I want us to build an electric four-rotor crop-spraying drone for the farm-machinery dealers we supply. They sell to spraying contractors who work wet fields and terraces where a tractor can't go, usually one or two people with a pickup. Plan on 400 a year. Build cost should stay below about 3,500 dollars without the battery, and that matters more to these buyers than the last few hundred grams.

It carries 16 kg of liquid in a 16 litre tank, sprays that out in 8 minutes or less, and gets 12 minutes in the air from one battery. The dealers already stock a 44.4 V, 22 Ah pack, 150 mm wide, 234 long, 106 high and 6.1 kg, with a QS10 plug, so use that. Changing it should take under a minute, without tools. With a full tank I want full thrust of at least 1.75 times the take-off weight, for gusts and for climbing away from trees. One person has to lift it dry with the pack in, so 25 kg at most. On the road it has to fit a space 1.1 m square between the wheel arches, blades on, and be made ready without tools. It gets hosed down every evening and lives with pesticide, dust and 40 °C heat. A broken blade or arm must be replaceable at the edge of the field with hand tools.

We have our own machining, sheet metal, tube work, welding and electronics bench, and regular suppliers for castings, forgings, plastics, rubber, composites, circuit boards, die cutting and coatings.

## Design

**What 16 kg asks of the rotors**

I budget 20.1 kg dry with the pack, so take-off is 36.1 kg, or 354 N: 89 N per rotor. Hover takes about 4.5 kW. Twelve minutes of that is 900 Wh, and the pack holds 44.4 × 22 = 977 Wh. There is little to spare, so the propellers must be large. Hover power rises as the diameter falls: 700 mm propellers would need 870/700 × 4.5 = 5.6 kW and empty the pack in 10.5 minutes. I take 870 mm on a 1,400 mm motor diagonal. Neighbouring shafts are then 990 mm apart, with 120 mm between discs.

Each rotor needs 3.5 N m at 2,750 rpm to hover. For full thrust I allow 190 N, which needs about 190/89 × 3.5 = 7.5 N m. A 100 rpm/V outrunner rated at 3.5 N m and 7.5 peak gives that directly, so there is no reducer to seal or grease. I buy stator and magnets frameless and turn the housing. The shaft runs in two 6001 bearings.

**Getting it between the wheel arches**

Open, the craft measures 990 + 870 = 1,860 mm each way. Arms that come off would mean parting power leads, signal lead and hose at every move. Arms that fold down fail on the spray rods: a nozzle tip sits 306 mm below the arm, so a downward fold at 369 mm from the centre swings it into the tank. The arms therefore fold sideways, each 140° the same way round, about an upright pin. With the blades laid back along them the craft stays within 0.95 m square.

**Keeping flight loads off the hinge**

At the split, 350 mm inboard of the rotor, full thrust makes 190 × 0.35 = 66 N m. Through the hinge link, 10 mm thick, that would press on its edges with 6.6 kN. Instead a hand-turned sleeve with a 52.6 × 4 mm square thread draws the two socket faces together. Across about 50 mm the couple is only 1.3 kN. Three turns move the sleeve back 12 mm, clear of the split. A squeezed O-ring adds drag against shaking loose, and a groove that shows only when the sleeve is home tells the pilot it is tight. Whether hand force clamps the faces hard enough to stay shut at 66 N m must still be measured.

**Arm and body**

The tube is 40 × 1.5 mm in 6061-T6. At the outer socket's end it sees 190 × 0.292 = 55 N m, or 34 MPa on its turned seat. Carbon would save about 58 g on a tube only 279 mm long, 0.23 kg per craft. The cost aim settles that for aluminium.

Inboard, the tapered hollow root is die-cast in A380, which 1,600 a year supports; milling that cavity from solid would be slow. Roots sit between two 4 mm phenolic plates, 44 mm apart. Phenolic weighs about half as much as aluminium and costs less than carbon laminate. The moment at the dowels is 190 × 0.5785 = 110 N m; over 44 mm and two dowels per plate that is 1.25 kN each, and about 63 MPa of bearing pressure in the laminate.

**Blades that fold and pull**

Each blade swings on an 8 mm shoulder screw. At 3,900 rpm it pulls with about 0.1 kg × 0.19 m × 408² = 3.2 kN. The screw's shoulder is sunk 6 mm into a milled 7075 hub and held above by a strap, so the thread isn't bent. Disc springs clamp the eye.

The blades are PA6-CF30, a carbon-filled nylon, moulded over a bronze bush, which suits 1,600 a year of each hand and keeps a spare cheap. Glass-filled nylon would cost less, but warm and wet it may flutter from 3,600 rpm, 160 short of what 1.75 times thrust takes. Even carbon-filled nylon is less stiff than carbon laminate, so the section is 5.7 mm thick over its inner half and fullest near the leading edge. This remains the largest risk, as the check shows.

**Tank, pack and legs**

The pack could sit on top of the canopy, but that raises 6.1 kg by about 240 mm. I put it in a saddle in the tank's top, under the body. It slides in from behind on two strips, meets a rod in front and drops 4 mm behind a lip; two straps hold it. The plug goes into the belly.

The tank is rotation-moulded HDPE, 3 mm thick, since a blow mould costs more than 400 a year justify. Four sheet hangers carry tank, liquid, pack and pump from two bent 18 mm hoops: 24.6 kg, or 130 N each on average at full thrust. The hoops are clamped under the roots and stand on skids 536 mm apart.

**Spray, leads and hoses**

Six 110-01 tips, two under each rear pod and one under each front pod, pass about 0.39 L/min each at 3 bar: 2.3 L/min. A bought 5 L/min, 0.35 MPa diaphragm pump covers that by its separate ratings; its flow at 3 bar must be read from the maker's curve.

Full thrust draws about 300 A. The QS10 plug carries 180 A steadily and 350 A for 10 s, so full thrust is for seconds only. A heavy-copper board feeds each arm through an XT90 plug and 6 mm² leads. These cross the fold in a sliding conduit, with their slack in the root. The 8 mm hose runs under the arm and hangs in a loop at the fold. I leave the arm feeds unfused, because a blown fuse drops a four-rotor craft; a short in an arm then rests on the pack's protection. That hazard stays open until its trip curve is checked against the 6 mm² leads.

**Where the volume decides the process**

Canopy and belly are moulded in ASA. The screw caps are moulded plain and threaded on the lathe, since an unscrewing mould doesn't pay for 400. The tank necks are turned from HDPE tube and spin-welded in.

**Assembly and field repair**

Roots and board go onto the lower plate, and the upper plate closes them in. Electronics, inner sockets and belly follow, then the landing gear with its tank, the arms, the canopy, the blades and the pack.

To change a blade, take out two pivot screws and lift the strap. For an arm, remove the canopy's eight screws, pull the motor and signal plugs, free the hose, back off the sleeve and take out the hinge screw.

**Check against the brief**

- 16 kg in 16 litres: to be tested. I estimate 16.4 L below the filler, but a moulded wall 1 mm thicker than drawn would use up that margin.
- Sprayed in 8 minutes: 16/2.3 = 7 minutes by the tips' rating; hose losses to be tested.
- 12 minutes per pack: to be tested. At 36.1 kg held throughout, 977 Wh lasts 13 minutes with the pack run flat. The metal parts may bring the dry mass to 22.5 kg; a tank kept full would then cut this to just under 12, though spraying lightens the craft.
- Thrust: to be tested. On paper 3,900 rpm gives (3,900/2,750)² = 2.0 times 354 N, or 1.9 times at the heavier mass, but if flutter held the rotors to 3,600 rpm, (3,600/2,750)² = 1.7 times would be left, and the target missed. At the heavier mass hover starts at 3.7 N m, above the motor's 3.5 rating, for about the first minute of spraying; unless its maker allows that at 40 °C, the motor must be larger.
- 25 kg dry: met at 20.1 kg, and at 22.5.
- 1.1 m square, without tools: met, within 0.95 m. I pack loose foam holders with each craft, to keep the folded blades still on the road; the model doesn't have them yet, and they must still be drawn.
- Pack change in a minute: no tools needed; time to be tested.
- Hosing, dust and heat: to be tested. The pump is IP67 and the speed controllers are potted, but the motors rely on bearing lips and varnish.
- Pesticide: not shown. The EPDM seals, polyurethane hoses and ASA shells must be soaked in the contractors' products, and any that swell or crack changed for a resistant grade.
- Field repair with hand tools: met for a blade and for the folding part of an arm. A broken root or inner socket is a workshop job, since the two are bonded and the root sits between the plates. They are part of the arm, so here the brief is missed: will the buyer leave that repair to the dealers, or pay for a root that unbolts from outside the plates? The model doesn't have such a root: how its dowels draw out, and how the hoop's clamp comes off it, must be worked out.
- Cost: not costed, so the 3,500 dollars without the battery isn't shown; suppliers' prices and our own hours must be added up before release. Aluminium tubes, phenolic plates and lathe-cut cap threads serve it; the carbon-filled blades add to it.
- Blade flutter: open. For warm, wet glass-filled nylon my most cautious estimate is 3,600 rpm, below the 3,900 rpm maximum, while 1.75 times thrust at 22.5 + 16 = 38.5 kg takes 2,750 × √(1.75 × 38.5/36.1) = 3,760 rpm. The blades are therefore moulded in stiffer carbon-filled nylon, which costs more; how much it gains when warm and wet is still to be shown. Blades must be spun hot and wet before anyone flies at full thrust. Until that spin shows them free of flutter with a margin above 3,900 rpm, the speed controllers are to hold the rotors to 3,300; the model still lets them reach 3,900. That leaves (3,300/2,750)² × 36.1 = 52 kg of thrust, so to keep 1.75 times for gusts the craft may weigh 52/1.75 = 29.7 kg: at 22.5 kg dry, no more than 7 kg of liquid in the tank, which misses the brief's 16 kg. Once the blades pass, the limit is 3,900; if they fail, they must be made stiffer, in carbon laminate.

design.py (build123d, millimetres) builds the pieces and their assembly, and ends with product, the parts list, where each made piece names the folder of its shop programs. Its other words: bodies: what moves as one, the first standing still; joins: how the copies of a body hold; joints: a tree, each at 0 in the pose drawn; stops: copies that meet at the end of a range; cables: drawn only; order: each copy with the way it comes from, and how far; show: about six seconds of the product at work; comes_out: pulls right out; in_place: wound, tied or threaded where it sits; carries: the load of its use; yearly: how many are made in a year; spec: the ratings, loads, sizes and flows of such a product; drives: what moves each axis; tools: tool points with their payload; balances: it walks, flies, swims or balances. Part 1 of 4:

FILE: design.py
"""Four-arm crop-spraying drone with a 16 litre tank, folding arms and folding propellers."""

import math
from functools import cache

from build123d import *


# ---- Layout. Stations run along an arm from the centre; body and pod heights count from the arms' axis.
ARM_Z = 562
ROTOR_AT = 700
ARMS = {"rear right": 45, "rear left": 135, "front left": 225, "front right": 315}
ROTOR_ANGLES = (116, 49, 138, 52)
NOZZLE_ANGLES = (90, 180, 180, 50)
BLADE_LAGS = ((0, 0), (-2, 3), (-4, 0), (-4, 4))
M3_CLEAR, M4_CLEAR, M5_CLEAR, M6_CLEAR = 3.4, 4.5, 5.5, 6.6
TAPPING_PILOT = 2.3
DRAFT, LEAD_IN = 1.5, 0.5

# ---- Arm root. Rows: station, half width, half height, fullness.
ROOT_HALF, ROOT_STOCK = 22, 0.5
ROOT_START, ROOT_SHOULDER, ROOT_END = 92, 257, 312
TUBE_D, TUBE_WALL, SPIGOT_D = 40, 1.5, 39.9  # the root's spigot and both ends of the tube are turned
ROOT_ROWS = [(160, 33, 21.7, 4.5), (184, 26, 21.5, 3), (208, 22.5, 21.2, 2.3), (232, 21.2, 21, 2), (ROOT_SHOULDER, 21, 21, 2)]
SPIGOT_BORE = (17.3, 18.6)  # its radius at the shoulder and at the end
ROOT_CORE_ROWS = [(ROOT_START - 2, 31.3, 20, 4.5), (159, 30.4, 19.1, 4.5), (183, 23.8, 18.8, 3), (208, 20.2, 18.5, 2.3),
                  (232, 18.6, 18.1, 2), (ROOT_SHOULDER - 1, 17.7, 17.7, 2)]
ROOT_FLANGE = [(22, 58, 15.3), (41.5, 48, 16.3)]  # distance from the middle, length and underside, at the wall and at the edge
ROOT_DOWEL_AT, ROOT_SCREW_PITCH, ROOT_SCREW_SIDE = 121.5, 37, 36
ROOT_SCREWS = [(ROOT_DOWEL_AT + k * ROOT_SCREW_PITCH / 2, s * ROOT_SCREW_SIDE) for k in (-1, 1) for s in (1, -1)]
ROOT_DOWELS = [(ROOT_DOWEL_AT, s * ROOT_SCREW_SIDE) for s in (1, -1)]  # they take the arm's moment into the plates, 1.25 kN each at full thrust
DOWEL_D, DOWEL_L, DOWEL_PRESS, DOWEL_SLIP = 5, 10, 4.98, 5.03  # ISO 2338
RIM_INSERT_D, RIM_INSERT_L = 4, 4
HOSE_D, POWER_D, SIGNAL_D, MAIN_D, CONDUIT_D = 8, 4.5, 3, 8.5, 13  # power and phase leads 6 mm2, main leads 16 mm2

# ---- Centre plates and what lies on and between them
PLATE_T, PLATE_SIZE, PLATE_SLANTS = 4, (136, 142), (153.3, 152)  # the slanted edges follow the canopy's draft
PLATE_TOP = ROOT_HALF + PLATE_T
PLATE_NOTCH_AT, PLATE_NOTCH_W, PLATE_R = 122, 80, 6
DECK_WINDOW, DECK_WINDOW_R = [(27, 60), (50, 83), (83, 50), (57, 24)], 8  # half of one; fingers reach the motor plugs and fuses through it
PLATE_VENT_AT, PLATE_VENT, FLOOR_WINDOW_D, TERMINAL_ACCESS_D = 124, (38, 30), 80, 12
BOARD_SIZE, BOARD_T, BOARD_LIFT, BOARD_HOLE_D = (58, 58, 56), 3, 4, 3.2
BOARD_HOLES = [(51, 0), (0, 51), (-51, 0), (0, -51)]
BOARD_Z = -ROOT_HALF + BOARD_LIFT
MOTOR_PINS_AT, MOTOR_SOCKET_END, MOTOR_SOCKET, POWER_SIDE = 38, 63, (21, 10.5, 29), 5.45  # XT90PW-M
MOTOR_PLUG, MOTOR_PLUG_IN, MOTOR_PLUG_OUT = (19, 8.5), 11, 18  # XT90-F
SMALL_SOCKET_X, TERMINAL_AT, TERMINAL, LUG = 38, (13, 45), (13, 13, 12), (12, 2, 32)
MOTOR_PIN_HOLE, TERMINAL_PIN_HOLE, TERMINAL_PITCH, TERMINAL_PINS = 3.8, 1.6, 2.54, 5
BOARD_TOP = BOARD_Z + BOARD_T
POWER_Z = BOARD_TOP + MOTOR_SOCKET[1] / 2
CONTROLLER, DAMPER = (46, 72, 18), (14, 14, 3)
DECK_UNIT, DECK_UNIT_AT, SIGNAL_PLUG, PLUG_GRIP = (50, 36, 14), 90, (9, 5, 4, 4), 0.06
DECK_PORTS = [(a, side) for a in (0, 180) for side in (-10, 0, 10)]
SUPPLY_ENTRY = (180, 0)  # the power module's XT30 lead is fixed in its case, so that no signal plug carries the pack's voltage
AERIAL_D, AERIAL_L, AERIAL_AT = 7, 55, 18

# ---- Canopy and belly. Octagons: half width, half length, distance of the slanted sides.
SHELL_SIZE, SHELL_WALL, SHELL_CORNER, CANOPY_EDGE = (146, 152, 160), 2.5, 9, 6
CANOPY_BOTTOM, CANOPY_TOP, BAND_RISE = -31, 59, 3
BAND = [(49, 92), (76, 150), (76, 175), (125, 175), (125, 130), (87, 88)]
PILASTER_X, PILASTER_W, PILASTER_RISE = 66, 12, 0.7
NOTCH_W, NOTCH_TOP = 76, 23
RIM_SCREW_SIDE, RIM_SCREW_Z = 54, -18
BELLY_Z, RIM_TOP, RIM_LENGTH, RIM_PAD = -35, -12, 128, (3.9, 8)
BELLY_FLOOR, BELLY_FILLET = BELLY_Z + SHELL_WALL, SHELL_WALL / 2  # at the feet of rims and bosses
BODY_SEAL_W, BODY_SEAL_T = 3, 2
ROOT_SEAL, ROOT_SEAL_SQUEEZED = (86, 62, 6), 4
SOCKET_AT, SOCKET_BODY, SOCKET_SCREW_SIDE, PLUG, POLE_SIDE = (0, 133), (46, 20), 30, (42, 17, 44), 11  # QS10
GROMMET_AT, GROMMET_D, GROMMET_BORE = (127.5, -26), 20, 16
TEE_X, TEE_R, TEE_REACH, TEE_HOLES = 104, 7.5, 22, [(11, 11), (11, -11)]
CAMERA_Z, CAMERA, CAMERA_LAMP_X, CAMERA_SCREW_X = 31, (96, 32, 19), 32, 22
CAMERA_LEAD_Z, PLUG_HOLE = CAMERA_Z + 6, 12  # a signal plug passes the hole
FOOT, FOOT_Z, FOOT_SCREW_SIDE, MAST_OFF = (18, 26, 20), 42, 8.5, 9
MAST_D, MAST_WALL, MAST_L, ANTENNA_D = 8, 1, 116, 64
MAST_CABLE_SIDE, MAST_DRAIN, MAST_TIE_Z = 24, 5, 78

# ---- Fold joint
SPLIT_AT = 350
SOCKET_D, SOCKET_BORE, SOCKET_FLANGE_D = 46, 40.1, 49.8
FOLD_THREAD_D, FOLD_PITCH, FOLD_GROOVE, FOLD_TURNS = 52.6, 4, 2.15, 3  # square thread
INNER_L, INNER_SHOULDER = SPLIT_AT - ROOT_SHOULDER, 65
INNER_SCREWS = (14, 43)
CABLE_WAY_R, CABLE_WAY_FLAT, CABLE_WAY_CORNER, MOUTH_R = 18, 10, 6, 2  # flat behind the link's screws, and rounded at both mouths
O_RING, O_RING_AT, O_RING_GROOVE = (42, 2), 60, (42.8, 2.65)  # greased, and squeezed 12 % by the sleeve's lip
SEATED_MARK = (45.4, 0.8)  # a groove that the sleeve uncovers only when it is tight
INNER_OUTSIDE = [(22.5, 0), (SOCKET_D / 2, 0.5), (SOCKET_D / 2, INNER_SHOULDER), (SOCKET_FLANGE_D / 2, INNER_SHOULDER),
                 (SOCKET_FLANGE_D / 2, INNER_L - 0.5), (24.4, INNER_L)]
INNER_SEAT = ROOT_END - ROOT_SHOULDER
INNER_INSIDE = [(21, 0), (SOCKET_BORE / 2, 1), (SOCKET_BORE / 2, INNER_SEAT), (CABLE_WAY_R, INNER_SEAT),
                (CABLE_WAY_R, 60), (CABLE_WAY_FLAT, 66), (CABLE_WAY_FLAT, INNER_L)]
OUTER_L, OUTER_THREAD_L, OUTER_STOP, OUTER_SCREW = 58, 11, 17, 43
OUTER_OUTSIDE = [(25.8, 0), (FOLD_THREAD_D / 2, 0.5), (FOLD_THREAD_D / 2, OUTER_THREAD_L), (SOCKET_D / 2, OUTER_THREAD_L),
                 (SOCKET_D / 2, OUTER_L - 0.5), (22.5, OUTER_L)]
OUTER_INSIDE = [(18.5, 0), (18.5, OUTER_STOP), (SOCKET_BORE / 2, OUTER_STOP), (SOCKET_BORE / 2, OUTER_L - 0.7), (20.75, OUTER_L)]
SLEEVE_D, SLEEVE_L, SLEEVE_LIP, SLEEVE_BORE, SLEEVE_RELIEF = 58, 45, 7, 50.2, (29, 33, 53)
SLEEVE_AT = ROOT_SHOULDER + INNER_SHOULDER - SLEEVE_LIP
SLEEVE_OUTSIDE = [(25.5, 0), (SLEEVE_D / 2, 6), (SLEEVE_D / 2, SLEEVE_L - 0.5), (28.5, SLEEVE_L)]
SLEEVE_INSIDE = [(23.15, 0), (23.15, SLEEVE_LIP - 1.2), (23.65, SLEEVE_LIP), (SLEEVE_BORE / 2, SLEEVE_LIP),
                 (SLEEVE_BORE / 2, SLEEVE_L - 1.5), (SLEEVE_BORE / 2 + 1.5, SLEEVE_L)]
OUTER_GROOVE_Z = -FOLD_PITCH  # the lower flank of each thread's groove where it starts, on +x
SLEEVE_GROOVE_Z = SPLIT_AT - SLEEVE_AT + OUTER_GROOVE_Z - FOLD_GROOVE  # drawn tight: the pulling flanks bear
BLUNT_ANGLE, BLUNT_D, BLUNT_W, BLUNT_SINK = 90, 20, 3, 0.1  # where a thread thins out against a face it is cut back to a blunt start, 1 thick
FLUTES, FLUTE_D, FLUTE_DEPTH, FLUTE_L = 12, 8, 1.3, 35
COLLAR_AT, COLLAR_T, COLLAR_R, COLLAR_SLIT = SPLIT_AT + OUTER_THREAD_L, 18, 26.5, 3
EAR_HALF, EAR_TOP, EAR_SCREW = 8, 39, 32
HINGE_Z, HINGE_SIDE, FOLD = 8, 35.5, 140
HINGE_AT = COLLAR_AT + HINGE_Z
FORK_HALF, FORK_GAP, FORK_END, FORK_NOTCH = 11, 10.4, 42.5, 9
LINK_T, LINK_IN, LINK_OUT, LINK_START, LINK_EYE, LINK_SCREWS = 10, 15, 24, 328, 7, (334, 345)
LINK_NECK, LINK_HEEL = (-8, 0.5), 9.5
PIN_D, PIN_L = 6, 20  # ISO 7379 shoulder screw 6 x 20, M5: shorter than the fork, so that its nut squeezes the lugs onto the link
SHIM_D, SHIM_T = 12, (FORK_GAP - LINK_T) / 2  # DIN 988
CROSS_SCREW, CROSS_HOLE = 3, 3.2
SLACK_AT, SLACK_STEP, SLACK_BENDS = 115, 29, (25, -25, 21, -15)  # the wires wind across the root, with 110 to spare
CONDUIT_ENDS = (230, 440)  # a corrugated conduit, tied to the wires, slides 90 out of the inner socket as the arm folds and pushes them back
HOSE_SLOT_AT, HOSE_SLOT, EDGING = 560, (34, 12), 1.5  # the hose runs under the arm, and enters the tube here
TIE, TIE_AT = (4.8, 1.3), (ROOT_SHOULDER + 4, SPLIT_AT + OUTER_L + 10)  # between the ties the hose is free, and cuts the corner of the folded arm
HOSE_LOOP_AFT, HOSE_LOOP_DROP = 35, 55  # its slack hangs behind the sleeve, and is taken up as the folding arm draws it past the hinge

# ---- Pod
POD_R, POD_BORE_R, POD_BOTTOM, POD_DECK, DECK_T, POD_DRAFT = 53, 50.8, -25, 27, 2.5, 1
CLAMP_MOUTH, CLAMP_STOP, CLAMP_D, CLAMP_WAY = -102, -54, 47, 30
CLAMP_EAR, CLAMP_EAR_TOP, CLAMP_SLIT, CLAMP_SCREWS, CLAMP_SCREW_Z = (38, 14), 33, 2.5, (-92, -72), 28
CLAMP_DOWEL = -66
TUBE_AT = SPLIT_AT + OUTER_STOP
TUBE_L = ROTOR_AT + CLAMP_STOP - TUBE_AT
COVER_SCREW_R, COVER_DEPTH, COVER_WALL, COVER_FLOOR = 46.5, 7, 2.2, 3
DECK_HOLE_D, PHASE_HOLE, PHASE_BORE = 24, (40, 13), 10
FLANK_Y, FLANK_WALL, GROOVES, GROOVE_PITCH, GROOVE_W, GROOVE_Z, RIB_DRAFT = 42.5, 2.3, 5, 9.6, 6.6, 1, 3  # cooling ribs on both flanks
ESC, ESC_PAD_T, ESC_SCREW_X = (50, 44, 14), 1, 19  # its whole back lies on the left flank, through a gap pad
LAMP_W, LAMP_TOP, LAMP_LIP, BEZEL_RISE, BEZEL_TOP, BEZEL_ANGLE = 28, 0, 2.5, 2, 9, 46
ROD_X, ROD_D, ROD_WALL, ROD_TOP, ROD_L, ROD_SOCKET_END = 12, 16, 1, -46, 196, -76
VALVE_Z, OUTLET_Z, TWIN_SPREAD, TWIN_LEG = (-20, -4), -44, 30, 32

# ---- Motor
BEARING_BORE, BEARING_D, BEARING_W, SPACER_L = 12, 28, 8, 13  # 6001-2RS
BEARING_STACK = 2 * BEARING_W + SPACER_L
BEARING_SEAT, JOURNAL = BEARING_D + 0.03, BEARING_BORE + 0.01  # the outer rings are bonded, the journal is ground to m5
BASE_T, BASE_SCREW_R, STATOR_Z, STATOR_H, STATOR_D, STATOR_SEAT = 6, 26, 14, 16, 96, 36
BASE_OUTSIDE = [(30.5, 0), (31, 0.5), (31, BASE_T), (19.5, BASE_T), (19.5, STATOR_Z), (STATOR_SEAT / 2, STATOR_Z),
                (STATOR_SEAT / 2, 30.5), (17.5, 31)]
BASE_INSIDE = [(14.5, 0), (BEARING_SEAT / 2, 0.5), (BEARING_SEAT / 2, BEARING_STACK), (12.5, BEARING_STACK), (12.5, 31)]
FLANGE_Z, FLANGE_T, HUB_SCREW_R, PILOT_D = 33, 5, 13, 12
BELL_SEAT = FLANGE_Z + FLANGE_T
SHAFT_OUTSIDE = [(5.5, 0.3), (JOURNAL / 2, 0.8), (JOURNAL / 2, BEARING_STACK), (8, BEARING_STACK), (8, FLANGE_Z),
                 (18, FLANGE_Z), (18, BELL_SEAT), (PILOT_D / 2 - 0.02, BELL_SEAT), (PILOT_D / 2 - 0.02, 44.5), (5.5, 45)]
BELL_TOP, BELL_SKIRT, MAGNET_D, MAGNET_Z, MAGNET_H, AIR_GAP = 41, 3, 104, 13, 18, 0.5
BELL_ROOF, BELL_RIM, LID_T, LID_D, BELL_HUB_D = 35, 37, 1, 108, 40
LID_Z = BELL_TOP - LID_T
BELL_R, BELL_CHAMFER = 53.5, 0.3
BELL_OUTSIDE = [(BELL_R - BELL_CHAMFER, BELL_SKIRT), (BELL_R, BELL_SKIRT + BELL_CHAMFER), (BELL_R, LID_Z), (BELL_HUB_D / 2, LID_Z), (BELL_HUB_D / 2, BELL_TOP)]
BELL_INSIDE = [(52.5, BELL_SKIRT), (MAGNET_D / 2 + 0.03, BELL_SKIRT + 0.5), (MAGNET_D / 2 + 0.03, MAGNET_Z + MAGNET_H), (51, MAGNET_Z + MAGNET_H),
               (51, BELL_ROOF), (21, BELL_ROOF), (21, BELL_SEAT), (PILOT_D / 2, BELL_SEAT), (PILOT_D / 2, BELL_TOP)]
VANES, VANE_W, VANE_START, FAN_WINDOW, FAN_CORNER = 6, 6, 30, (24, 45), 7.5  # a fan under the lid draws air up through the windings
LID_SCREW_R, LID_SCREW, LID_HOLE = 47, 2.5, 2.9
OUTER_SPACER, INNER_SPACER = (27.9, 25), (15.5, 12.1)

# ---- Propeller. Rows: distance from the pivot, leading edge, trailing edge, twist, thickness.
PIVOT_R, PIVOT_D, PIVOT_L, PIVOT_HOLE = 30, 8, 20, 8.2  # ISO 7379 shoulder screw 8 x 20, M6
PIVOT_SUNK, STRAP_HOLE = 6, 8.03  # the shoulder stands in the post, so that the blade's pull doesn't bend the thread
HUB_T, HUB_H, HUB_D, POST_D = 8, 21, 38, 26
EYE_D, EYE_T, EYE_EDGE, BLADE_BUSH = 40, 6, 1.5, (14, 8.02)  # DIN 1850 bush 8 x 14 x 6
WASHER_D, WASHER_T, STRAP_W, STRAP_T = 30, 1.2, 17, 4
DISC_SPRING = (16, 8.2, 0.6)  # DIN 2093 B 16, 1.05 high when free: a pair clamps each blade with 330 N
SPRING_H = (PIVOT_L - PIVOT_SUNK - EYE_T - 2 * WASHER_T - STRAP_T) / 2
BLADE_LAND, BLADE_CAMBER = 0.9, 0.035
# Share of the chord, and share of the thickness there on the aerofoil and on the neck
BLADE_SECTION = [(0, 0, 0), (0.03, 0.58, 0.5), (0.1, 0.9, 0.82), (0.24, 1, 0.98), (0.45, 0.92, 1), (0.72, 0.5, 0.96), (0.9, 0.15, 0.72), (1, 0, 0)]
BLADE_ROWS = [(9, 16, -16, 0, 5.7), (22, 17, -18, 2, 5.7), (45, 20, -28, 13, 5.7), (75, 22, -37, 19, 5.7), (110, 23, -43, 18, 5.7),
              (150, 23, -42, 15, 5.7), (195, 22, -36, 13, 5.7), (245, 21, -30, 11, 5.4), (295, 19, -24, 9, 4.5),
              (340, 17, -19, 8, 3.8), (375, 15, -15, 7, 3), (395, 13, -12, 7, 2.3), (405, 8, -9, 7, 1.7)]
BLADE_Z, PIVOT_TOP = HUB_H + WASHER_T + EYE_T / 2, HUB_H - PIVOT_SUNK + PIVOT_L

# ---- Landing gear
LEG_D, LEG_WALL, SKID_WALL, LEG_BEND_R, LEG_SPLAY, HOOP_Z = 18, 2, 1.5, 45, 14, 511
SKID_X, SKID_Z, SKID_L, SKID_SLEEVE_L, SKID_SLEEVE_BORE, SKID_PLUG_T = 268, 16, 590, 110, 17.5, 3
SADDLE_X = (ROOT_DOWEL_AT - ROOT_SCREW_SIDE) / math.sqrt(2)
HOOP_Y = (ROOT_DOWEL_AT + ROOT_SCREW_SIDE) / math.sqrt(2)
BAR_D, BAR_WALL, BAR_Z, BAR_SCREW_X, COPE_DEPTH = 12, 1.5, (174, 99), 24, 6
STOP_ROD_D, STOP_ROD_L, STOP_ROD_Z = 10, 316, 486
SADDLE_W, SADDLE_BACK, SADDLE_GAP, SADDLE_SINK = 16, 13, 0.3, (8, 4.5)  # two halves clamp the undrilled hoop aslant, under a root's flange
SADDLE_SCREWS = [(s * ROOT_SCREW_PITCH / 2, 0) for s in (1, -1)]
SADDLE_POST_D, SADDLE_COLLAR_D = 10, 14
SADDLE_SHOULDER = ARM_Z + BELLY_Z - HOOP_Z
SADDLE_TOP = ARM_Z - PLATE_TOP - HOOP_Z
SADDLE_POST = [(SADDLE_COLLAR_D / 2, SADDLE_BACK), (SADDLE_COLLAR_D / 2, SADDLE_SHOULDER), (SADDLE_POST_D / 2, SADDLE_SHOULDER),
               (SADDLE_POST_D / 2, SADDLE_TOP - LEAD_IN), (SADDLE_POST_D / 2 - LEAD_IN, SADDLE_TOP)]
TEE_HALF_R, TEE_HALF_ARMS, TEE_HALF_GAP, TEE_HALF_SEAT = 12, (26, 42), 0.5, 12.3
TEE_BOLTS, TEE_BOLT_HOLE = [(-17, 0), (17, 0), (0, 30)], 4.2
RADAR, RADAR_PLATE, RADAR_PLATE_Z, RADAR_Z, RADAR_TOP_SCREW = (68, 84, 18), (82, 128, 2), 155, 178, 208

# ---- Tank: the outlines from the front (half), from the side and from above (half)
TANK_WALL, TANK_R, TANK_BOTTOM, TANK_WAIST, TANK_DECK, TANK_TOP = 3, 10, 190, 340, 376, 447
TANK_FRONT = [(75, TANK_BOTTOM), (150, 278), (153, TANK_WAIST), (134, TANK_TOP), (98, TANK_TOP), (91, TANK_DECK + 8), (83, TANK_DECK)]
TANK_SIDE = [(-50, TANK_BOTTOM), (145, TANK_BOTTOM), (177, 262), (180, TANK_WAIST), (165, TANK_TOP), (-132, TANK_TOP),
             (-185, TANK_DECK), (-264, TANK_DECK), (-274, TANK_WAIST)]
TANK_PLAN = [(60, -345), (170, -150), (170, 110), (70, 230)]
FILLER_Y, FILLER_D, FILLER_H, FILLER_BORE = -195, 92, 24, 78
OUTLET_Y, OUTLET_D, OUTLET_H, OUTLET_BORE = -12, 40, 22, 24
NECK_FLANGE, CAP_PITCH, CAP_RELIEF, CAP_THREAD_END, GASKET_INSET = 2.5, 3, 5, 6.5, 1.9
CAP_WALL, CAP_H, GASKET_T = 2.5, 23, 2
FILLER_LAND, FILLER_SQUEEZED, OUTLET_LAND, OUTLET_SQUEEZED = 4.5, 1.4, 1, 1.6  # sponge on a flat rim, solid rubber on a narrow bead
VENT_D, TETHER_AT, PEG_D = 8, (-33, 17), 6
OUTLET_CAP_H, BARB_D, BARB_BORE, BARB_L = 21, 10.5, 7, 18
TANK_NUT_D, TANK_NUT_L, TANK_NUT_FLANGE = 10, 10, 2  # the inserts sit in blind moulded seats, so the wall is unbroken
HANGER_T, HANGER_W, HANGER_R, HANGER_CLIP_X, HANGER_FOOT_X, HANGER_KNEES = 4, 17, 4, 90, 117, (103, 106)
HANGER_END, HANGER_TAB, HANGER_SCREW_Y, CLIP_T, CLINCH_HOLE = 9, (14, 50), 18, 1.2, 5.4  # a saddle clip holds each hanger to its hoop
TRAY_NUTS = [(x, y) for x in (-25, 25) for y in (-90, 90)]
PUMP_NUTS = [(x, y) for x in (-46, 46) for y in (34, 125)]
TANK_SCREW_HOLE = 7.5  # in the tray and the pump plate, under flanged heads: room for the scatter of the tank's shrinkage
LEVEL_AT, LEVEL_D, LEVEL_STEM = (-44, -20), 14, 9
BATTERY, TRAY, TRAY_T, TRAY_R, TRAY_LIP = (150, 234, 106), (157, 225), 2, 2, 14
PAD, PAD_X, BELT_Y, BELT = (15, 220, 4), 55, 50, (25, 1.2)
TRAY_STOP = (120, 10)  # the pack slides in over this rear lip, and drops behind it
TRAY_Z = TANK_DECK + TANK_NUT_FLANGE
BATTERY_Z = TRAY_Z + TRAY_T + PAD[2]
BATTERY_Y = -HOOP_Y - LEG_D / 2 + BATTERY[1] / 2

# ---- Pump and plumbing under the tank
PUMP_PLATE = [(54, 25), (54, 133), (38, 152), (19, 203), (-19, 203), (-30, 172), (-76, 172), (-76, 154), (-54, 133), (-54, 25)]
PUMP_WINDOW_Y, PUMP_WINDOW, PUMP_PLATE_T = 108, (42, 140), 4
PUMP_PLATE_Z = TANK_BOTTOM - TANK_NUT_FLANGE - PUMP_PLATE_T
PUMP_Y, PUMP_DROP, PUMP_PORT, PUMP_FEET = 42, 29, (38, 16), [(x, y) for x in (-30, 30) for y in (42, 104)]
METER_AT, METER_DROP, METER_HALF, METER_FEET = (-50, 163), 22, 30, [(-18, 0), (18, 0)]
MAIN_TEE_Y = 184
PUMP_HOSE_BOW = (-64, 84)  # the hose swings wide between pump and flowmeter, so that it leaves the collet square
PUSH_IN_D, PUSH_IN_DEPTH, HOSE_BORE = 13.6, 12, 5
SUCTION_D, SUCTION_END, HOSE_CLIP = 12, (13, 10, 12), (14.2, 12.8, 7)

UP = (Align.CENTER, Align.CENTER, Align.MIN)
DOWN = (Align.CENTER, Align.CENTER, Align.MAX)
FLIP = Rot(180, 0, 0)


# ---- Sketches and bodies that several pieces share
def tan(degrees):
    return math.tan(math.radians(degrees))


def polar(r, degrees):
    return r * math.cos(math.radians(degrees)), r * math.sin(math.radians(degrees))


def ring_of(r, count=4, start=45):
    return [polar(r, start + 360 * k / count) for k in range(count)]


def mirrored(half):
    return [*half, *((-x, y) for x, y in reversed(half))]


def outline(points, plane=Plane.XY):
    """A face through corners (x, y) or (x, y, radius)."""
    if sum(a[0] * b[1] - b[0] * a[1] for a, b in zip(points, points[1:] + points[:1])) < 0:
        points = points[::-1]
    with BuildSketch(plane) as s:
        Polygon(*(p[:2] for p in points), align=None)
        for x, y, r in (p for p in points if len(p) == 3):
            fillet(s.vertices().sort_by_distance((x, y, 0))[0], r)
    return s.sketch


def octagon(size, inset=0, radius=0, z=0):
    x, y, slant = (v - inset for v in size)
    reach = slant * math.sqrt(2)
    corners = mirrored([(reach - y, -y), (x, x - reach), (x, reach - x), (reach - y, y)])
    return outline([(*p, radius) if radius else p for p in corners], Plane.XY.offset(z))


def section(outside, inside=None):
    """Half the section of a turned piece, from its (radius, z) lines."""
    inside = inside or [(0, outside[0][1]), (0, outside[-1][1])]
    return outline([*outside, *reversed(inside)], Plane.XZ)


def turned(outside, inside=None):
    with BuildPart() as p:
        revolve(section(outside, inside), Axis.Z)
    return p.part


def tube(d, bore, length):
    with BuildPart() as p:
        Cylinder(d / 2, length, align=UP)
        Hole(bore / 2)
    return p.part


def rod(start, way, d, length):
    return Solid.make_cylinder(d / 2, length, Plane(start, z_dir=way))


def facing(point, way, x=None):
    """A place whose z axis points along way."""
    return Plane(point, x_dir=x, z_dir=way).location


def on_arms(points):
    return [tuple((Rot(0, 0, a) * Pos(u, v)).position)[:2] for a in ARMS.values() for u, v in points]


def leg_x(z):
    return SKID_X - (z - SKID_Z) * tan(LEG_SPLAY)


# ---- Centre body
def root_section(u, wide, high, fullness):
    """A full oval across the arm, with a draft crease on the parting where it is not round."""
    lean = high * tan(DRAFT) * (fullness - 2) / 1.5
    halves = []
    for side in (1, -1):
        points = []
        for k in range(13):
            c, s = polar(1, 15 * k)
            r = (abs(c) ** fullness + abs(s) ** fullness) ** (-1 / fullness)
            points.append((u, (wide - lean * r * s) * r * c, side * high * r * s))
        halves.append(Edge.make_spline(points, [Vector(0, -lean, s * side * high).normalized() for s in (1, -1)], scale=False))
    return Wire(halves)


@cache
def root_room():
    return Solid.make_loft([root_section(*row) for row in ROOT_CORE_ROWS], ruled=True)


def about_arm(profile):
    """A body of revolution about x, from its (radius, station) line."""
    with BuildPart() as p:
        revolve(outline([(profile[0][1], 0), *((u, r) for r, u in profile), (profile[-1][1], 0)]), Axis.X)
    return p.part


def spigot_room():
    return about_arm([(SPIGOT_BORE[0], ROOT_SHOULDER - 1), (SPIGOT_BORE[1], ROOT_END + ROOT_STOCK)])


SPIGOT = [(20.8, ROOT_SHOULDER), (SPIGOT_D / 2, ROOT_SHOULDER + 0.85), (SPIGOT_D / 2, ROOT_END - LEAD_IN), (SPIGOT_D / 2 - LEAD_IN, ROOT_END)]


@cache
def root_body(stock):
    """The root without its holes; the casting has stock on the flanges and the spigot."""
    with BuildPart() as p:
        add(Solid.make_loft([root_section(*row) for row in ROOT_ROWS]))
        extrude(p.faces().sort_by(Axis.X)[0], ROOT_ROWS[0][0] - ROOT_START, dir=(-1, 0, 0))
        add(about_arm([(20.8, ROOT_SHOULDER - 3), *([SPIGOT[0], (SPIGOT_D / 2 + stock, ROOT_END + stock)] if stock else SPIGOT)]))
        for side in (1, -1):
            for face in (1, -1):
                loft([outline([(ROOT_DOWEL_AT + a * length / 2, face * z) for a, z in ((-1, under), (1, under), (1, ROOT_HALF + stock), (-1, ROOT_HALF + stock))],
                              Plane.XZ.offset(side * v)) for v, length, under in ROOT_FLANGE], ruled=True)
        add([root_room(), spigot_room()], mode=Mode.SUBTRACT)
    return p.part


def make_arm_root():
    with BuildPart() as p:
        add(root_body(0))
        with Locations(*ROOT_SCREWS):
            Hole(4 / 2)
        with Locations(*ROOT_DOWELS):
            Hole(DOWEL_PRESS / 2)
        for z in INNER_SCREWS:
            add(rod((ROOT_SHOULDER + z, -TUBE_D, 0), (0, 1, 0), CROSS_HOLE, 2 * TUBE_D), mode=Mode.SUBTRACT)
    return p.part


def root_seal_hole():
    _, wide, high, fullness = ROOT_ROWS[0]
    return Plane.YZ.to_local_coords(root_section(0, wide - 0.3, high - 0.3, fullness))


def make_root_seal():
    with BuildPart() as p:
        with BuildSketch():
            RectangleRounded(*ROOT_SEAL[:2], 3)
            add(Face(root_seal_hole()), mode=Mode.SUBTRACT)
        extrude(amount=ROOT_SEAL[2])
    return p.part


def plate_sketch(upper):
    with BuildSketch() as s:
        add(octagon((*PLATE_SIZE, PLATE_SLANTS[upper])))
        with PolarLocations(PLATE_NOTCH_AT + 20, 4):
            Rectangle(40, PLATE_NOTCH_W, mode=Mode.SUBTRACT)
        fillet(s.vertices(), PLATE_R)
        with PolarLocations(PLATE_VENT_AT, 4, 45):
            SlotOverall(*PLATE_VENT, mode=Mode.SUBTRACT)
        if upper:
            for side in (1, -1):
                add(outline([(side * x, y, DECK_WINDOW_R) for y, x in mirrored([at[::-1] for at in DECK_WINDOW])]), mode=Mode.SUBTRACT)
        else:
            Circle(FLOOR_WINDOW_D / 2, mode=Mode.SUBTRACT)
    return s.sketch


TERMINALS = mirrored([TERMINAL_AT])


def plate_holes(upper):
    return [(M4_CLEAR, on_arms(ROOT_SCREWS)), (TERMINAL_ACCESS_D, TERMINALS) if upper else (M3_CLEAR, BOARD_HOLES), (DOWEL_SLIP, on_arms(ROOT_DOWELS))]


def centre_plate(upper):
    with BuildPart() as p:
        extrude(plate_sketch(upper), PLATE_T)
        for d, points in plate_holes(upper):
            with Locations(*points):
                Hole(d / 2)
    return p.part


def make_lower_plate():
    return centre_plate(False)


def make_upper_plate():
    return centre_plate(True)


def make_distribution_board():
    with BuildPart() as p:
        extrude(octagon(BOARD_SIZE), BOARD_T)
        with Locations(*BOARD_HOLES):
            Hole(BOARD_HOLE_D / 2)
        with Locations(*on_arms([(MOTOR_PINS_AT, s * POWER_SIDE) for s in (1, -1)])):
            Hole(MOTOR_PIN_HOLE / 2)
        with Locations(*TERMINALS), GridLocations(TERMINAL_PITCH, TERMINAL_PITCH, TERMINAL_PINS, TERMINAL_PINS):
            Hole(TERMINAL_PIN_HOLE / 2)
    return p.part


def on_wall(angle, side, z):
    """A place on the canopy's outside, on the wall that faces angle: x along the wall, y up it, z outward."""
    reach = SHELL_SIZE[2] if angle % 90 else SHELL_SIZE[1 if angle % 180 else 0]
    return Rot(0, 0, angle) * facing((reach - (z - CANOPY_BOTTOM) * tan(DRAFT), side, z), (1, 0, tan(DRAFT)), (0, 1, 0))


RIM_SCREWS = [on_wall(a, s * RIM_SCREW_SIDE, RIM_SCREW_Z) for a in (0, 90, 180, 270) for s in (1, -1)]
CAMERA_SCREWS = [on_wall(270, s * CAMERA_SCREW_X, CAMERA_Z) for s in (1, -1)]
FOOT_SCREWS = [on_wall(ARMS["front right"], s * FOOT_SCREW_SIDE, FOOT_Z) for s in (1, -1)]
CANOPY_HOLES = [*((at, M3_CLEAR) for at in RIM_SCREWS + CAMERA_SCREWS + FOOT_SCREWS),
                (on_wall(270, 0, CAMERA_LEAD_Z), PLUG_HOLE), (on_wall(ARMS["front right"], MAST_CABLE_SIDE, FOOT_Z), PLUG_HOLE)]


def canopy_drum(inset, top):
    with BuildPart() as p:
        extrude(octagon(SHELL_SIZE, inset, SHELL_CORNER - inset, CANOPY_BOTTOM), top - inset - CANOPY_BOTTOM, taper=DRAFT)
        fillet(p.faces().sort_by(Axis.Z)[-1].edges(), CANOPY_EDGE - inset)
    return p.part


@cache
def canopy_form(inset):
    """The canopy as a solid, inset from its outside, with the two raised bands of its top."""
    foot = CANOPY_TOP - 2 * CANOPY_EDGE
    with BuildPart() as bands:
        for s in (1, -1):
            with BuildSketch(Plane.XY.offset(foot)):
                add(outline([*((s * x, y) for x, y in BAND), *((s * x, -y) for x, y in reversed(BAND))]))
                offset(amount=3 - inset, kind=Kind.INTERSECTION)
            extrude(amount=2 * CANOPY_EDGE + 2 * BAND_RISE, taper=12)
        add(canopy_drum(inset, CANOPY_TOP + BAND_RISE), mode=Mode.INTERSECT)
    with BuildPart() as p:
        add(canopy_drum(inset, CANOPY_TOP))
        add(bands.part)
    return p.part


@cache
def canopy_moulding():
    with BuildPart() as p:
        add(canopy_form(0))
        for y in (SHELL_SIZE[1], -SHELL_SIZE[1]):
            with BuildSketch(Plane.XY.offset(CANOPY_BOTTOM)):
                with Locations(*((s * PILASTER_X, y - math.copysign(5 - PILASTER_RISE, y)) for s in (1, -1))):
                    Rectangle(PILASTER_W, 10)
            extrude(amount=CANOPY_TOP - CANOPY_EDGE - CANOPY_BOTTOM, taper=DRAFT + 0.5)
        add(canopy_form(SHELL_WALL), mode=Mode.SUBTRACT)
        add([canopy_notch().rotate(Axis.Z, a) for a in ARMS.values()], mode=Mode.SUBTRACT)
    return p.part


def canopy_notch():
    """For an arm along +x."""
    half = NOTCH_W / 2
    with BuildPart() as p:
        extrude(outline(mirrored([(half + 2, CANOPY_BOTTOM), (half - 1, NOTCH_TOP)]), Plane.YZ.offset(SHELL_SIZE[2] - 10)), 20)
    return p.part


def make_canopy():
    with BuildPart() as p:
        add(canopy_moulding())
        for at, d in CANOPY_HOLES:
            with Locations(at):
                Cylinder(d / 2, 4 * SHELL_WALL, mode=Mode.SUBTRACT)
    return p.part


SADDLES = [(x * SADDLE_X, y * HOOP_Y) for y in (-1, 1) for x in (-1, 1)]
POSTS = [(x, y) for x, y in on_arms(ROOT_SCREWS) if abs(y) > abs(x)]
SIDE_TEES = [Rot(0, 0, a) * Pos(TEE_X, 0, BELLY_Z) for a in (0, 180)]
SOCKET_SCREWS = [(SOCKET_AT[0] + s * SOCKET_SCREW_SIDE, SOCKET_AT[1]) for s in (1, -1)]
BELLY_PILOTS = [*SOCKET_SCREWS, *(tuple((at * Pos(*hole)).position)[:2] for at in SIDE_TEES for hole in TEE_HOLES)]


@cache
def belly_moulding():
    with BuildPart() as p:
        extrude(octagon(SHELL_SIZE, 0, SHELL_CORNER, BELLY_Z), SHELL_WALL)
        for a in (0, 90, 180, 270):
            face = SHELL_SIZE[1 if a % 180 else 0] - SHELL_WALL - (RIM_TOP - CANOPY_BOTTOM) * tan(DRAFT) - 0.1
            with BuildSketch(Plane.XY.offset(RIM_TOP).rotated((0, 0, a))):
                with Locations((face - 0.3, 0)):
                    Rectangle(SHELL_WALL - 0.5, RIM_LENGTH, align=(Align.MAX, Align.CENTER))
                with Locations(*((face - 0.3, s * RIM_SCREW_SIDE) for s in (1, -1))):
                    Rectangle(*RIM_PAD, align=(Align.MAX, Align.CENTER))
            extrude(amount=BELLY_FLOOR - RIM_TOP, taper=-0.6)
        with Locations(*((*at, BELLY_FLOOR) for at in BELLY_PILOTS)):
            Cone(3.4, 3.2, 5, align=UP)
        with Locations(*((*at, BELLY_FLOOR) for at in POSTS)):
            Cone(SADDLE_POST_D / 2 + 2.6, SADDLE_POST_D / 2 + 2.3, -PLATE_TOP - BELLY_FLOOR, align=UP)
        floor = p.faces().filter_by(Plane.XY).sort_by(Axis.Z)[1]
        fillet([edge for foot in floor.inner_wires() for edge in foot.edges()], BELLY_FILLET)
        with Locations(*((*at, BELLY_Z) for at in POSTS)):
            Cone(SADDLE_POST_D / 2 + 0.1, SADDLE_POST_D / 2 + 0.3, -PLATE_TOP - BELLY_Z, align=UP, mode=Mode.SUBTRACT)
        with Locations(*BELLY_PILOTS):
            Hole(TAPPING_PILOT / 2, 60)
        with Locations(GROMMET_AT):
            Hole(GROMMET_D / 2, 60)
        with Locations((*SOCKET_AT, BELLY_Z)):
            Box(SOCKET_BODY[0] + 0.4, SOCKET_BODY[1] + 0.4, SHELL_WALL, align=UP, mode=Mode.SUBTRACT)
    return p.part


def make_belly_tray():
    with BuildPart() as p:
        add(belly_moulding())
        with Locations(*RIM_SCREWS):
            Cylinder(RIM_INSERT_D / 2, 10, align=DOWN, mode=Mode.SUBTRACT)
    return p.part


def body_seal_sketch():
    with BuildSketch() as s:
        add(octagon(SHELL_SIZE, 0, SHELL_CORNER))
        add(octagon(SHELL_SIZE, BODY_SEAL_W, SHELL_CORNER - BODY_SEAL_W), mode=Mode.SUBTRACT)
    return s.sketch


def make_body_seal():
    with BuildPart() as p:
        extrude(body_seal_sketch(), BODY_SEAL_T)
    return p.part


# The foot lies on the leaning wall (z = 0), so its bore leans back by the draft and the mast stands upright.
MAST_WAY = Vector(0, 1, tan(DRAFT)).normalized()
MAST_SEAT = Vector(0, 0, MAST_OFF) - MAST_WAY * (FOOT[2] / 2 - 3)


def make_mast_foot():
    with BuildPart() as p:
        Box(FOOT[1], FOOT[2], FOOT[0], align=UP)
        bore, mouth = (MAST_D + 0.1) / 2, FOOT[2] - 3
        drilled = [(1, (1 - bore) * tan(31)), (bore, 0), (bore, mouth - LEAD_IN), (bore + 2 * LEAD_IN, mouth + LEAD_IN)]
        add(facing(MAST_SEAT, MAST_WAY) * turned(drilled), mode=Mode.SUBTRACT)
        add(rod(MAST_SEAT, -MAST_WAY, MAST_DRAIN, FOOT[2]), mode=Mode.SUBTRACT)
        add(rod((0, 0, MAST_OFF), (0, 0, 1), 3, FOOT[0]), mode=Mode.SUBTRACT)
        with Locations(*((s * FOOT_SCREW_SIDE, 0) for s in (1, -1))):
            Cylinder(3 / 2, 9, align=UP, mode=Mode.SUBTRACT)
    return p.part


def make_mast():
    return tube(MAST_D, MAST_D - 2 * MAST_WALL, MAST_L)


# ---- Fold joint: z along the arm, y up, the hinge toward -x
def cross_holes(stations, d):
    return [rod((-SOCKET_D, 0, z), (1, 0, 0), d, 2 * SOCKET_D) for z in stations]


def cable_way():
    with BuildSketch() as s:
        Circle(CABLE_WAY_R)
        with Locations((-CABLE_WAY_FLAT, 0)):
            Rectangle(SOCKET_D, SOCKET_D, align=(Align.MAX, Align.CENTER), mode=Mode.SUBTRACT)
        fillet([v for v in s.vertices() if v.X < 0], CABLE_WAY_CORNER)
    return s.sketch


def make_inner_socket():
    with BuildPart() as p:
        revolve(section(INNER_OUTSIDE, INNER_INSIDE), Axis.Z)
        extrude(cable_way(), INNER_L, mode=Mode.SUBTRACT)
        fillet(p.faces().sort_by(Axis.Z)[-1].inner_wires()[0].edges(), MOUTH_R)
        with BuildSketch(Plane.YZ.offset(-LINK_IN)):
            with Locations((0, INNER_L)):
                SlotCenterToCenter(2 * (SPLIT_AT - LINK_START), LINK_T + 0.06, rotation=90)
        extrude(amount=-LINK_T, mode=Mode.SUBTRACT)
        for u in LINK_SCREWS:
            add(rod((0, 0, u - ROOT_SHOULDER), (-1, 0, 0), 3, SOCKET_D), mode=Mode.SUBTRACT)
        add(cross_holes(INNER_SCREWS, CROSS_SCREW), mode=Mode.SUBTRACT)
        with Locations((0, 0, O_RING_AT)):
            add(tube(SLEEVE_D, *O_RING_GROOVE), mode=Mode.SUBTRACT)
        with Locations((0, 0, SLEEVE_AT - ROOT_SHOULDER - SEATED_MARK[1])):
            add(tube(SLEEVE_D, *SEATED_MARK), mode=Mode.SUBTRACT)
    return p.part


def thread_groove(inner, outer, start, turns):
    """The groove of the right-handed square thread, turn by turn."""
    profile = outline([(inner, start), (outer, start), (outer, start + FOLD_GROOVE), (inner, start + FOLD_GROOVE)], Plane.XZ).face()
    turn = Solid.sweep(profile, Wire([Edge.make_helix(FOLD_PITCH, FOLD_PITCH, inner, (0, 0, start))]), is_frenet=True)
    return [Pos(0, 0, k * FOLD_PITCH) * turn for k in range(turns)]


def thread_tip(groove_z, face_z, way):
    """The height and angle at which a thread that lies above (1) or below (-1) a face thins out to nothing, and the angle from there to its blunt start."""
    return face_z, 360 * (face_z - groove_z - (way < 0) * FOLD_GROOVE) / FOLD_PITCH % 360, way * BLUNT_ANGLE


def blunt_start(radius, z, angle, turn):
    """The room that a disc sweeps along the thin end of a thread, with its centre at radius."""
    with BuildPart() as p:
        with BuildSketch(Plane.XY.offset(z)):
            with BuildLine(mode=Mode.PRIVATE) as path:
                CenterArc((0, 0), radius, angle, turn)
            SlotArc(path.edge(), BLUNT_D)
        extrude(amount=BLUNT_W / 2, both=True)
    return p.part


OUTER_TIPS = [thread_tip(OUTER_GROOVE_Z, 0, 1), thread_tip(OUTER_GROOVE_Z, OUTER_THREAD_L, -1)]
SLEEVE_TIP = thread_tip(SLEEVE_GROOVE_Z, SLEEVE_RELIEF[1], 1)
OUTER_BLUNT_R, SLEEVE_BLUNT_R = SOCKET_FLANGE_D / 2 - BLUNT_SINK, SLEEVE_RELIEF[2] / 2 + BLUNT_SINK


def make_outer_socket():
    with BuildPart() as p:
        revolve(section(OUTER_OUTSIDE, OUTER_INSIDE), Axis.Z)
        fillet(p.faces().sort_by(Axis.Z)[0].inner_wires()[0].edges(), MOUTH_R)
        for turn in thread_groove(SOCKET_FLANGE_D / 2, FOLD_THREAD_D / 2 + 0.5, OUTER_GROOVE_Z, 4):
            add(turn, mode=Mode.SUBTRACT)
        for tip in OUTER_TIPS:
            add(blunt_start(OUTER_BLUNT_R + BLUNT_D / 2, *tip), mode=Mode.SUBTRACT)
        Box(SOCKET_D, FORK_GAP, OUTER_THREAD_L + FORK_NOTCH, align=(Align.MAX, Align.CENTER, Align.MIN), mode=Mode.SUBTRACT)
        add(cross_holes([OUTER_SCREW], CROSS_SCREW), mode=Mode.SUBTRACT)
    return p.part


def make_lock_sleeve():
    with BuildPart() as p:
        revolve(section(SLEEVE_OUTSIDE, SLEEVE_INSIDE), Axis.Z)
        start, end, d = SLEEVE_RELIEF
        add(rod((0, 0, start), (0, 0, 1), d + 0.2, end - start), mode=Mode.SUBTRACT)
        for turn in thread_groove(SLEEVE_BORE / 2 - 0.5, d / 2, SLEEVE_GROOVE_Z, 4):
            add(turn, mode=Mode.SUBTRACT)
        add(blunt_start(SLEEVE_BLUNT_R - BLUNT_D / 2, *SLEEVE_TIP), mode=Mode.SUBTRACT)
        with PolarLocations((SLEEVE_D + FLUTE_D) / 2 - FLUTE_DEPTH, FLUTES):
            Cylinder(FLUTE_D / 2, FLUTE_L, align=UP, mode=Mode.SUBTRACT)
    return p.part


def collar_sketch():
    with BuildSketch() as s:
        Circle(COLLAR_R)
        add(outline([(0, FORK_HALF), (-FORK_END, FORK_HALF, 2), (-FORK_END, -FORK_HALF, 2), (0, -FORK_HALF)]))
        add(outline([(EAR_HALF, 0), (EAR_HALF, EAR_TOP, 4), (-EAR_HALF, EAR_TOP, 4), (-EAR_HALF, 0)]))
        fillet([v for v in s.vertices() if abs(math.hypot(v.X, v.Y) - COLLAR_R) < 0.01 and v.X < COLLAR_R - 1], 5.5)
    return s.sketch


def make_hinge_collar():
    with BuildPart() as p:
        extrude(collar_sketch(), COLLAR_T)
        Hole(SOCKET_D / 2)
        with Locations((-COLLAR_R, 0)):
            Box(SOCKET_D, FORK_GAP, COLLAR_T, align=(Align.MAX, Align.CENTER, Align.MIN), mode=Mode.SUBTRACT)
        Box(SOCKET_D, FORK_GAP, FORK_NOTCH, align=(Align.MAX, Align.CENTER, Align.MIN), mode=Mode.SUBTRACT)
        Box(COLLAR_SLIT, SOCKET_D, COLLAR_T, align=(Align.CENTER, Align.MIN, Align.MIN), mode=Mode.SUBTRACT)
        add(rod((-HINGE_SIDE, -SOCKET_D, HINGE_Z), (0, 1, 0), PIN_D, 2 * SOCKET_D), mode=Mode.SUBTRACT)
        add(rod((0, EAR_SCREW, COLLAR_T / 2), (1, 0, 0), M4_CLEAR, 2 * EAR_HALF), mode=Mode.SUBTRACT)
        add(rod((0, EAR_SCREW, COLLAR_T / 2), (-1, 0, 0), 4, 2 * EAR_HALF), mode=Mode.SUBTRACT)
    return p.part


def link_sketch():
    """About the pin, x along the arm. The heel meets the floor of the collar's fork when the arm is folded."""
    floor, start = HINGE_SIDE - COLLAR_R, LINK_START - HINGE_AT
    inner, outer = HINGE_SIDE - LINK_IN, HINGE_SIDE - LINK_OUT
    heel = [tuple((Rot(0, 0, -FOLD) * Pos(s, floor)).position)[:2] for s in (-1.5, LINK_HEEL)]
    back, front = LINK_NECK
    return outline([(start, inner), (start, outer), (back, outer, 2), (back, -LINK_EYE, 5), (*heel[1], 1), (*heel[0], 5),
                    (LINK_EYE, LINK_EYE, 4), (front, LINK_EYE, 2), (front, outer + 0.5, 3), (back, inner, 3)])


def make_hinge_link():
    with BuildPart() as p:
        extrude(link_sketch(), LINK_T / 2, both=True)
        Hole(PIN_D / 2)
        with Locations(*(facing((u - HINGE_AT, HINGE_SIDE - LINK_OUT, 0), (0, -1, 0)) for u in LINK_SCREWS)):
            CounterSinkHole(M3_CLEAR / 2, 6.8 / 2, LINK_T, 90)
    return p.part


TUBE_HOLES = (OUTER_SCREW - OUTER_STOP, ROTOR_AT + CLAMP_DOWEL - TUBE_AT)

TUBE_SEATS = (OUTER_L - OUTER_STOP + 1, CLAMP_STOP - CLAMP_MOUTH + 1)


def tube_end(seat):
    """(radius, distance from the end) of a turned seat."""
    return [(SPIGOT_D / 2 - LEAD_IN, 0), (SPIGOT_D / 2, LEAD_IN), (SPIGOT_D / 2, seat), (TUBE_D / 2, seat + 1)]


def hose_slot(inset):
    with BuildPart() as p:
        with BuildSketch(Plane.XZ):
            with Locations((0, HOSE_SLOT_AT - TUBE_AT)):
                SlotOverall(*(v - 2 * inset for v in HOSE_SLOT), rotation=90)
        extrude(amount=TUBE_D)
    return p.part


def make_arm_tube():
    bore = TUBE_D / 2 - TUBE_WALL
    with BuildPart() as p:
        revolve(section([*tube_end(TUBE_SEATS[0]), *((r, TUBE_L - z) for r, z in reversed(tube_end(TUBE_SEATS[1])))], [(bore, 0), (bore, TUBE_L)]), Axis.Z)
        add([*cross_holes(TUBE_HOLES, CROSS_HOLE), hose_slot(0)], mode=Mode.SUBTRACT)
    return p.part


# ---- Pod: about the rotor's axis, x outward
CLAMP_EAR_X = CLAMP_MOUTH + 1 + CLAMP_EAR[0] / 2
COVER_SCREWS = ring_of(COVER_SCREW_R)
ESC_SCREWS = [(ESC_SCREW_X, 0), (-ESC_SCREW_X, 0)]
FLANK = facing((0, FLANK_Y - FLANK_WALL, GROOVE_Z), (0, -1, -tan(POD_DRAFT)), (1, 0, 0))  # the flat inside of the left flank


def pod_room():
    top = POD_DECK - DECK_T
    with BuildPart() as p:
        revolve(section([(POD_BORE_R, POD_BOTTOM), (POD_BORE_R - (top - POD_BOTTOM) * tan(POD_DRAFT), top - 1.5), (POD_BORE_R - 2.5, top)]), Axis.Z)
        for a in (0, 180):
            split(bisect_by=Plane(Rot(0, 0, a) * FLANK))
    return p.part


def flank_grooves():
    """The gaps between the ribs of the left flank."""
    floor, mouth = GROOVE_W / 2, GROOVE_W / 2 + (POD_R + 1 - FLANK_Y) * tan(RIB_DRAFT)
    with BuildPart() as p:
        with BuildSketch(Plane.YZ):
            with Locations((0, GROOVE_Z)), GridLocations(0, GROOVE_PITCH, 1, GROOVES):
                add(outline([(FLANK_Y, -floor, 0.5), (POD_R + 1, -mouth), (POD_R + 1, mouth), (FLANK_Y, floor, 0.5)]))
        extrude(amount=POD_R, both=True)
    return p.part


def lamp_bezel():
    lean = tan(POD_DRAFT)
    face = [(POD_R + BEZEL_RISE + POD_BOTTOM * lean, POD_BOTTOM), (POD_R + BEZEL_RISE, 0), (POD_R + BEZEL_RISE - 0.2, BEZEL_TOP / 2), (POD_R - 1, BEZEL_TOP)]
    with BuildPart() as p:
        revolve(outline([(POD_R - 1, POD_BOTTOM), *face], Plane.XZ).rotate(Axis.Z, -BEZEL_ANGLE / 2), Axis.Z, BEZEL_ANGLE)
        add(lamp_window(LAMP_W / 2 + LAMP_LIP + 0.2), mode=Mode.SUBTRACT)
    return p.part


def clamp_core():
    """The slide's core: the tube's seat with its machining stock, and the cable way."""
    profile = [(CLAMP_MOUTH, 0), (CLAMP_MOUTH, 19.7), (CLAMP_STOP - 0.5, 19), (CLAMP_STOP - 0.5, CLAMP_WAY / 2 + 0.2),
               (-44, CLAMP_WAY / 2 - 0.2), (-44, 0)]
    with BuildPart() as p:
        revolve(outline(profile), Axis.X)
    return p.part


def lamp_window(half):
    with BuildPart() as p:
        extrude(outline(mirrored([(half + 1, POD_BOTTOM), (half, LAMP_TOP)]), Plane.YZ.offset(44)), 12)
    return p.part


@cache
def mount_casting():
    lean = tan(POD_DRAFT)
    with BuildPart() as room:
        add(pod_room())
        with Locations(*((*at, POD_BOTTOM) for at in COVER_SCREWS)):
            Cone(3.2, 4.1, POD_DECK - POD_BOTTOM, align=UP, mode=Mode.SUBTRACT)
        with BuildSketch(Plane.XY.offset(POD_BOTTOM)):
            with PolarLocations(COVER_SCREW_R + 3, 4, 45):
                Rectangle(6, 6.3)
        extrude(amount=POD_DECK - POD_BOTTOM, taper=-POD_DRAFT, mode=Mode.SUBTRACT)
    with BuildPart() as p:
        revolve(section([(POD_R + POD_BOTTOM * lean, POD_BOTTOM), (POD_R, 0), (POD_R - POD_DECK * lean, POD_DECK - 1), (POD_R - 1.5, POD_DECK)]), Axis.Z)
        add(rod((CLAMP_MOUTH, 0, 0), (1, 0, 0), CLAMP_D, -CLAMP_MOUTH - 40))
        with BuildSketch(Plane.XY.offset(CLAMP_EAR_TOP)):
            with Locations((CLAMP_EAR_X, 0)):
                RectangleRounded(CLAMP_EAR[0] - 1, CLAMP_EAR[1] - 0.2, 2)
        extrude(amount=-15, taper=-POD_DRAFT)
        add(lamp_bezel())
        add(room.part, mode=Mode.SUBTRACT)
        add([flank_grooves().rotate(Axis.Z, a) for a in (0, 180)], mode=Mode.SUBTRACT)
        add(clamp_core(), mode=Mode.SUBTRACT)
        add(lamp_window(LAMP_W / 2), mode=Mode.SUBTRACT)
        with BuildSketch(Plane.XY.offset(15)):
            with Locations((CLAMP_EAR_X - 2, 0)):
                SlotOverall(CLAMP_EAR[0] + 12, CLAMP_SLIT - 0.4)
        extrude(amount=CLAMP_EAR_TOP - 14, taper=-DRAFT, mode=Mode.SUBTRACT)
        for x, d in ((0, DECK_HOLE_D), PHASE_HOLE):
            with Locations((x, 0, POD_DECK - DECK_T)):
                Cone(d / 2, d / 2 + 0.15, DECK_T, align=UP, mode=Mode.SUBTRACT)
    return p.part


def make_motor_mount():
    with BuildPart() as p:
        add(mount_casting())
        add(rod((CLAMP_MOUTH, 0, 0), (1, 0, 0), TUBE_D, CLAMP_STOP - CLAMP_MOUTH), mode=Mode.SUBTRACT)
        with Locations(facing((CLAMP_MOUTH, 0, 0), (1, 0, 0))):
            Cone(TUBE_D / 2 + LEAD_IN, TUBE_D / 2 - LEAD_IN, 2 * LEAD_IN, align=UP, mode=Mode.SUBTRACT)
        for x in CLAMP_SCREWS:
            add(rod((x, -20, CLAMP_SCREW_Z), (0, 1, 0), M4_CLEAR, 40), mode=Mode.SUBTRACT)
        add(rod((CLAMP_DOWEL, -30, 0), (0, 1, 0), CROSS_SCREW, 60), mode=Mode.SUBTRACT)
        with Locations(*ring_of(BASE_SCREW_R)):
            Hole(M4_CLEAR / 2)
        with Locations(FLANK), Locations(*ESC_SCREWS):
            Cylinder(M3_CLEAR / 2, 4 * FLANK_WALL, mode=Mode.SUBTRACT)
        with Locations(*((*at, POD_BOTTOM) for at in COVER_SCREWS)):
            Cylinder(3 / 2, 9, align=UP, mode=Mode.SUBTRACT)
    return p.part


def make_pod_cover():
    floor, rim = POD_BOTTOM - COVER_DEPTH, POD_R + POD_BOTTOM * tan(POD_DRAFT)
    with BuildPart() as p:
        revolve(section([(rim - 2, floor), (rim - 0.3, floor + 2), (rim, POD_BOTTOM)],
                        [(0, floor), (0, floor + COVER_FLOOR), (rim - 3.5, floor + COVER_FLOOR), (rim - COVER_WALL, floor + 4), (rim - 2, POD_BOTTOM)]), Axis.Z)
        with Locations(*((*at, floor + 1) for at in COVER_SCREWS)):
            Cone(4.5, 4.2, COVER_DEPTH - 1, align=UP)
        with Locations((ROD_X, 0)):
            add(turned([(10.3, ROD_SOCKET_END), (11, floor - 3), (13, floor)]))
            for a in range(0, 360, 90):
                with BuildPart(mode=Mode.PRIVATE) as gusset:
                    loft([outline([(9.5, -w), (reach, -w), (reach, w), (9.5, w)], Plane.XY.offset(z)) for z, reach, w in ((floor, 22, 1.1), (floor - 22, 10.2, 0.7))], ruled=True)
                add(gusset.part.rotate(Axis.Z, a))
            add(turned([(8.35, ROD_SOCKET_END), (ROD_D / 2 + 0.05, ROD_TOP), (6.5, ROD_TOP), (6.6, ROD_TOP + 2.5), (8.2, ROD_TOP + 4), (8.6, floor + COVER_FLOOR)]), mode=Mode.SUBTRACT)
        with Locations(*((*at, floor) for at in COVER_SCREWS)):
            Cone(M3_CLEAR / 2, M3_CLEAR / 2 + 0.15, COVER_DEPTH, align=UP, mode=Mode.SUBTRACT)
    return p.part


def make_nozzle_rod():
    return tube(ROD_D, ROD_D - 2 * ROD_WALL, ROD_L)


# ---- Motor: z = 0 on the pod's deck
SHAFT_TAP_DEPTH = 14


def make_motor_base():
    with BuildPart() as p:
        revolve(section(BASE_OUTSIDE, BASE_INSIDE), Axis.Z)
        with Locations(*ring_of(BASE_SCREW_R)):
            Hole(4 / 2)
    return p.part


def make_motor_shaft():
    with BuildPart() as p:
        revolve(section(SHAFT_OUTSIDE), Axis.Z)
        Cylinder(5 / 2, SHAFT_TAP_DEPTH, align=UP, mode=Mode.SUBTRACT)
        with Locations(*ring_of(HUB_SCREW_R)):
            Hole(4 / 2)
    return p.part


LID_SCREWS = ring_of(LID_SCREW_R, VANES, VANE_START)


def fan_gap(inner, outer, corner=0):
    """The room between the two vanes beside +x."""
    with BuildSketch() as s:
        add(outline([(0, 0), polar(2 * outer, -VANE_START), polar(2 * outer, VANE_START)]))
        Circle(outer, mode=Mode.INTERSECT)
        Circle(inner, mode=Mode.SUBTRACT)
        with PolarLocations(outer / 2, VANES, VANE_START):
            Rectangle(2 * outer, VANE_W, mode=Mode.SUBTRACT)
        if corner:
            fillet(s.vertices(), corner)
    return s.sketch


def make_motor_bell():
    with BuildPart() as p:
        revolve(section(BELL_OUTSIDE, BELL_INSIDE), Axis.Z)
        for z, gap in ((BELL_ROOF, fan_gap(*FAN_WINDOW, FAN_CORNER)), (BELL_RIM, fan_gap(sum(FAN_WINDOW) / 2, LID_D / 2 + 1))):
            with BuildSketch(Plane.XY.offset(z)):
                with PolarLocations(0, VANES):
                    add(gap)
            extrude(amount=BELL_TOP - z, mode=Mode.SUBTRACT)
        with Locations(*ring_of(HUB_SCREW_R)):
            Hole(M4_CLEAR / 2)
        with Locations(*LID_SCREWS):
            Hole(LID_SCREW / 2)
    return p.part


def make_bell_lid():
    with BuildPart() as p:
        add(tube(LID_D, BELL_HUB_D + 1, LID_T))
        with Locations(*LID_SCREWS):
            Hole(LID_HOLE / 2)
    return p.part


def make_outer_spacer():
    return tube(*OUTER_SPACER, SPACER_L)
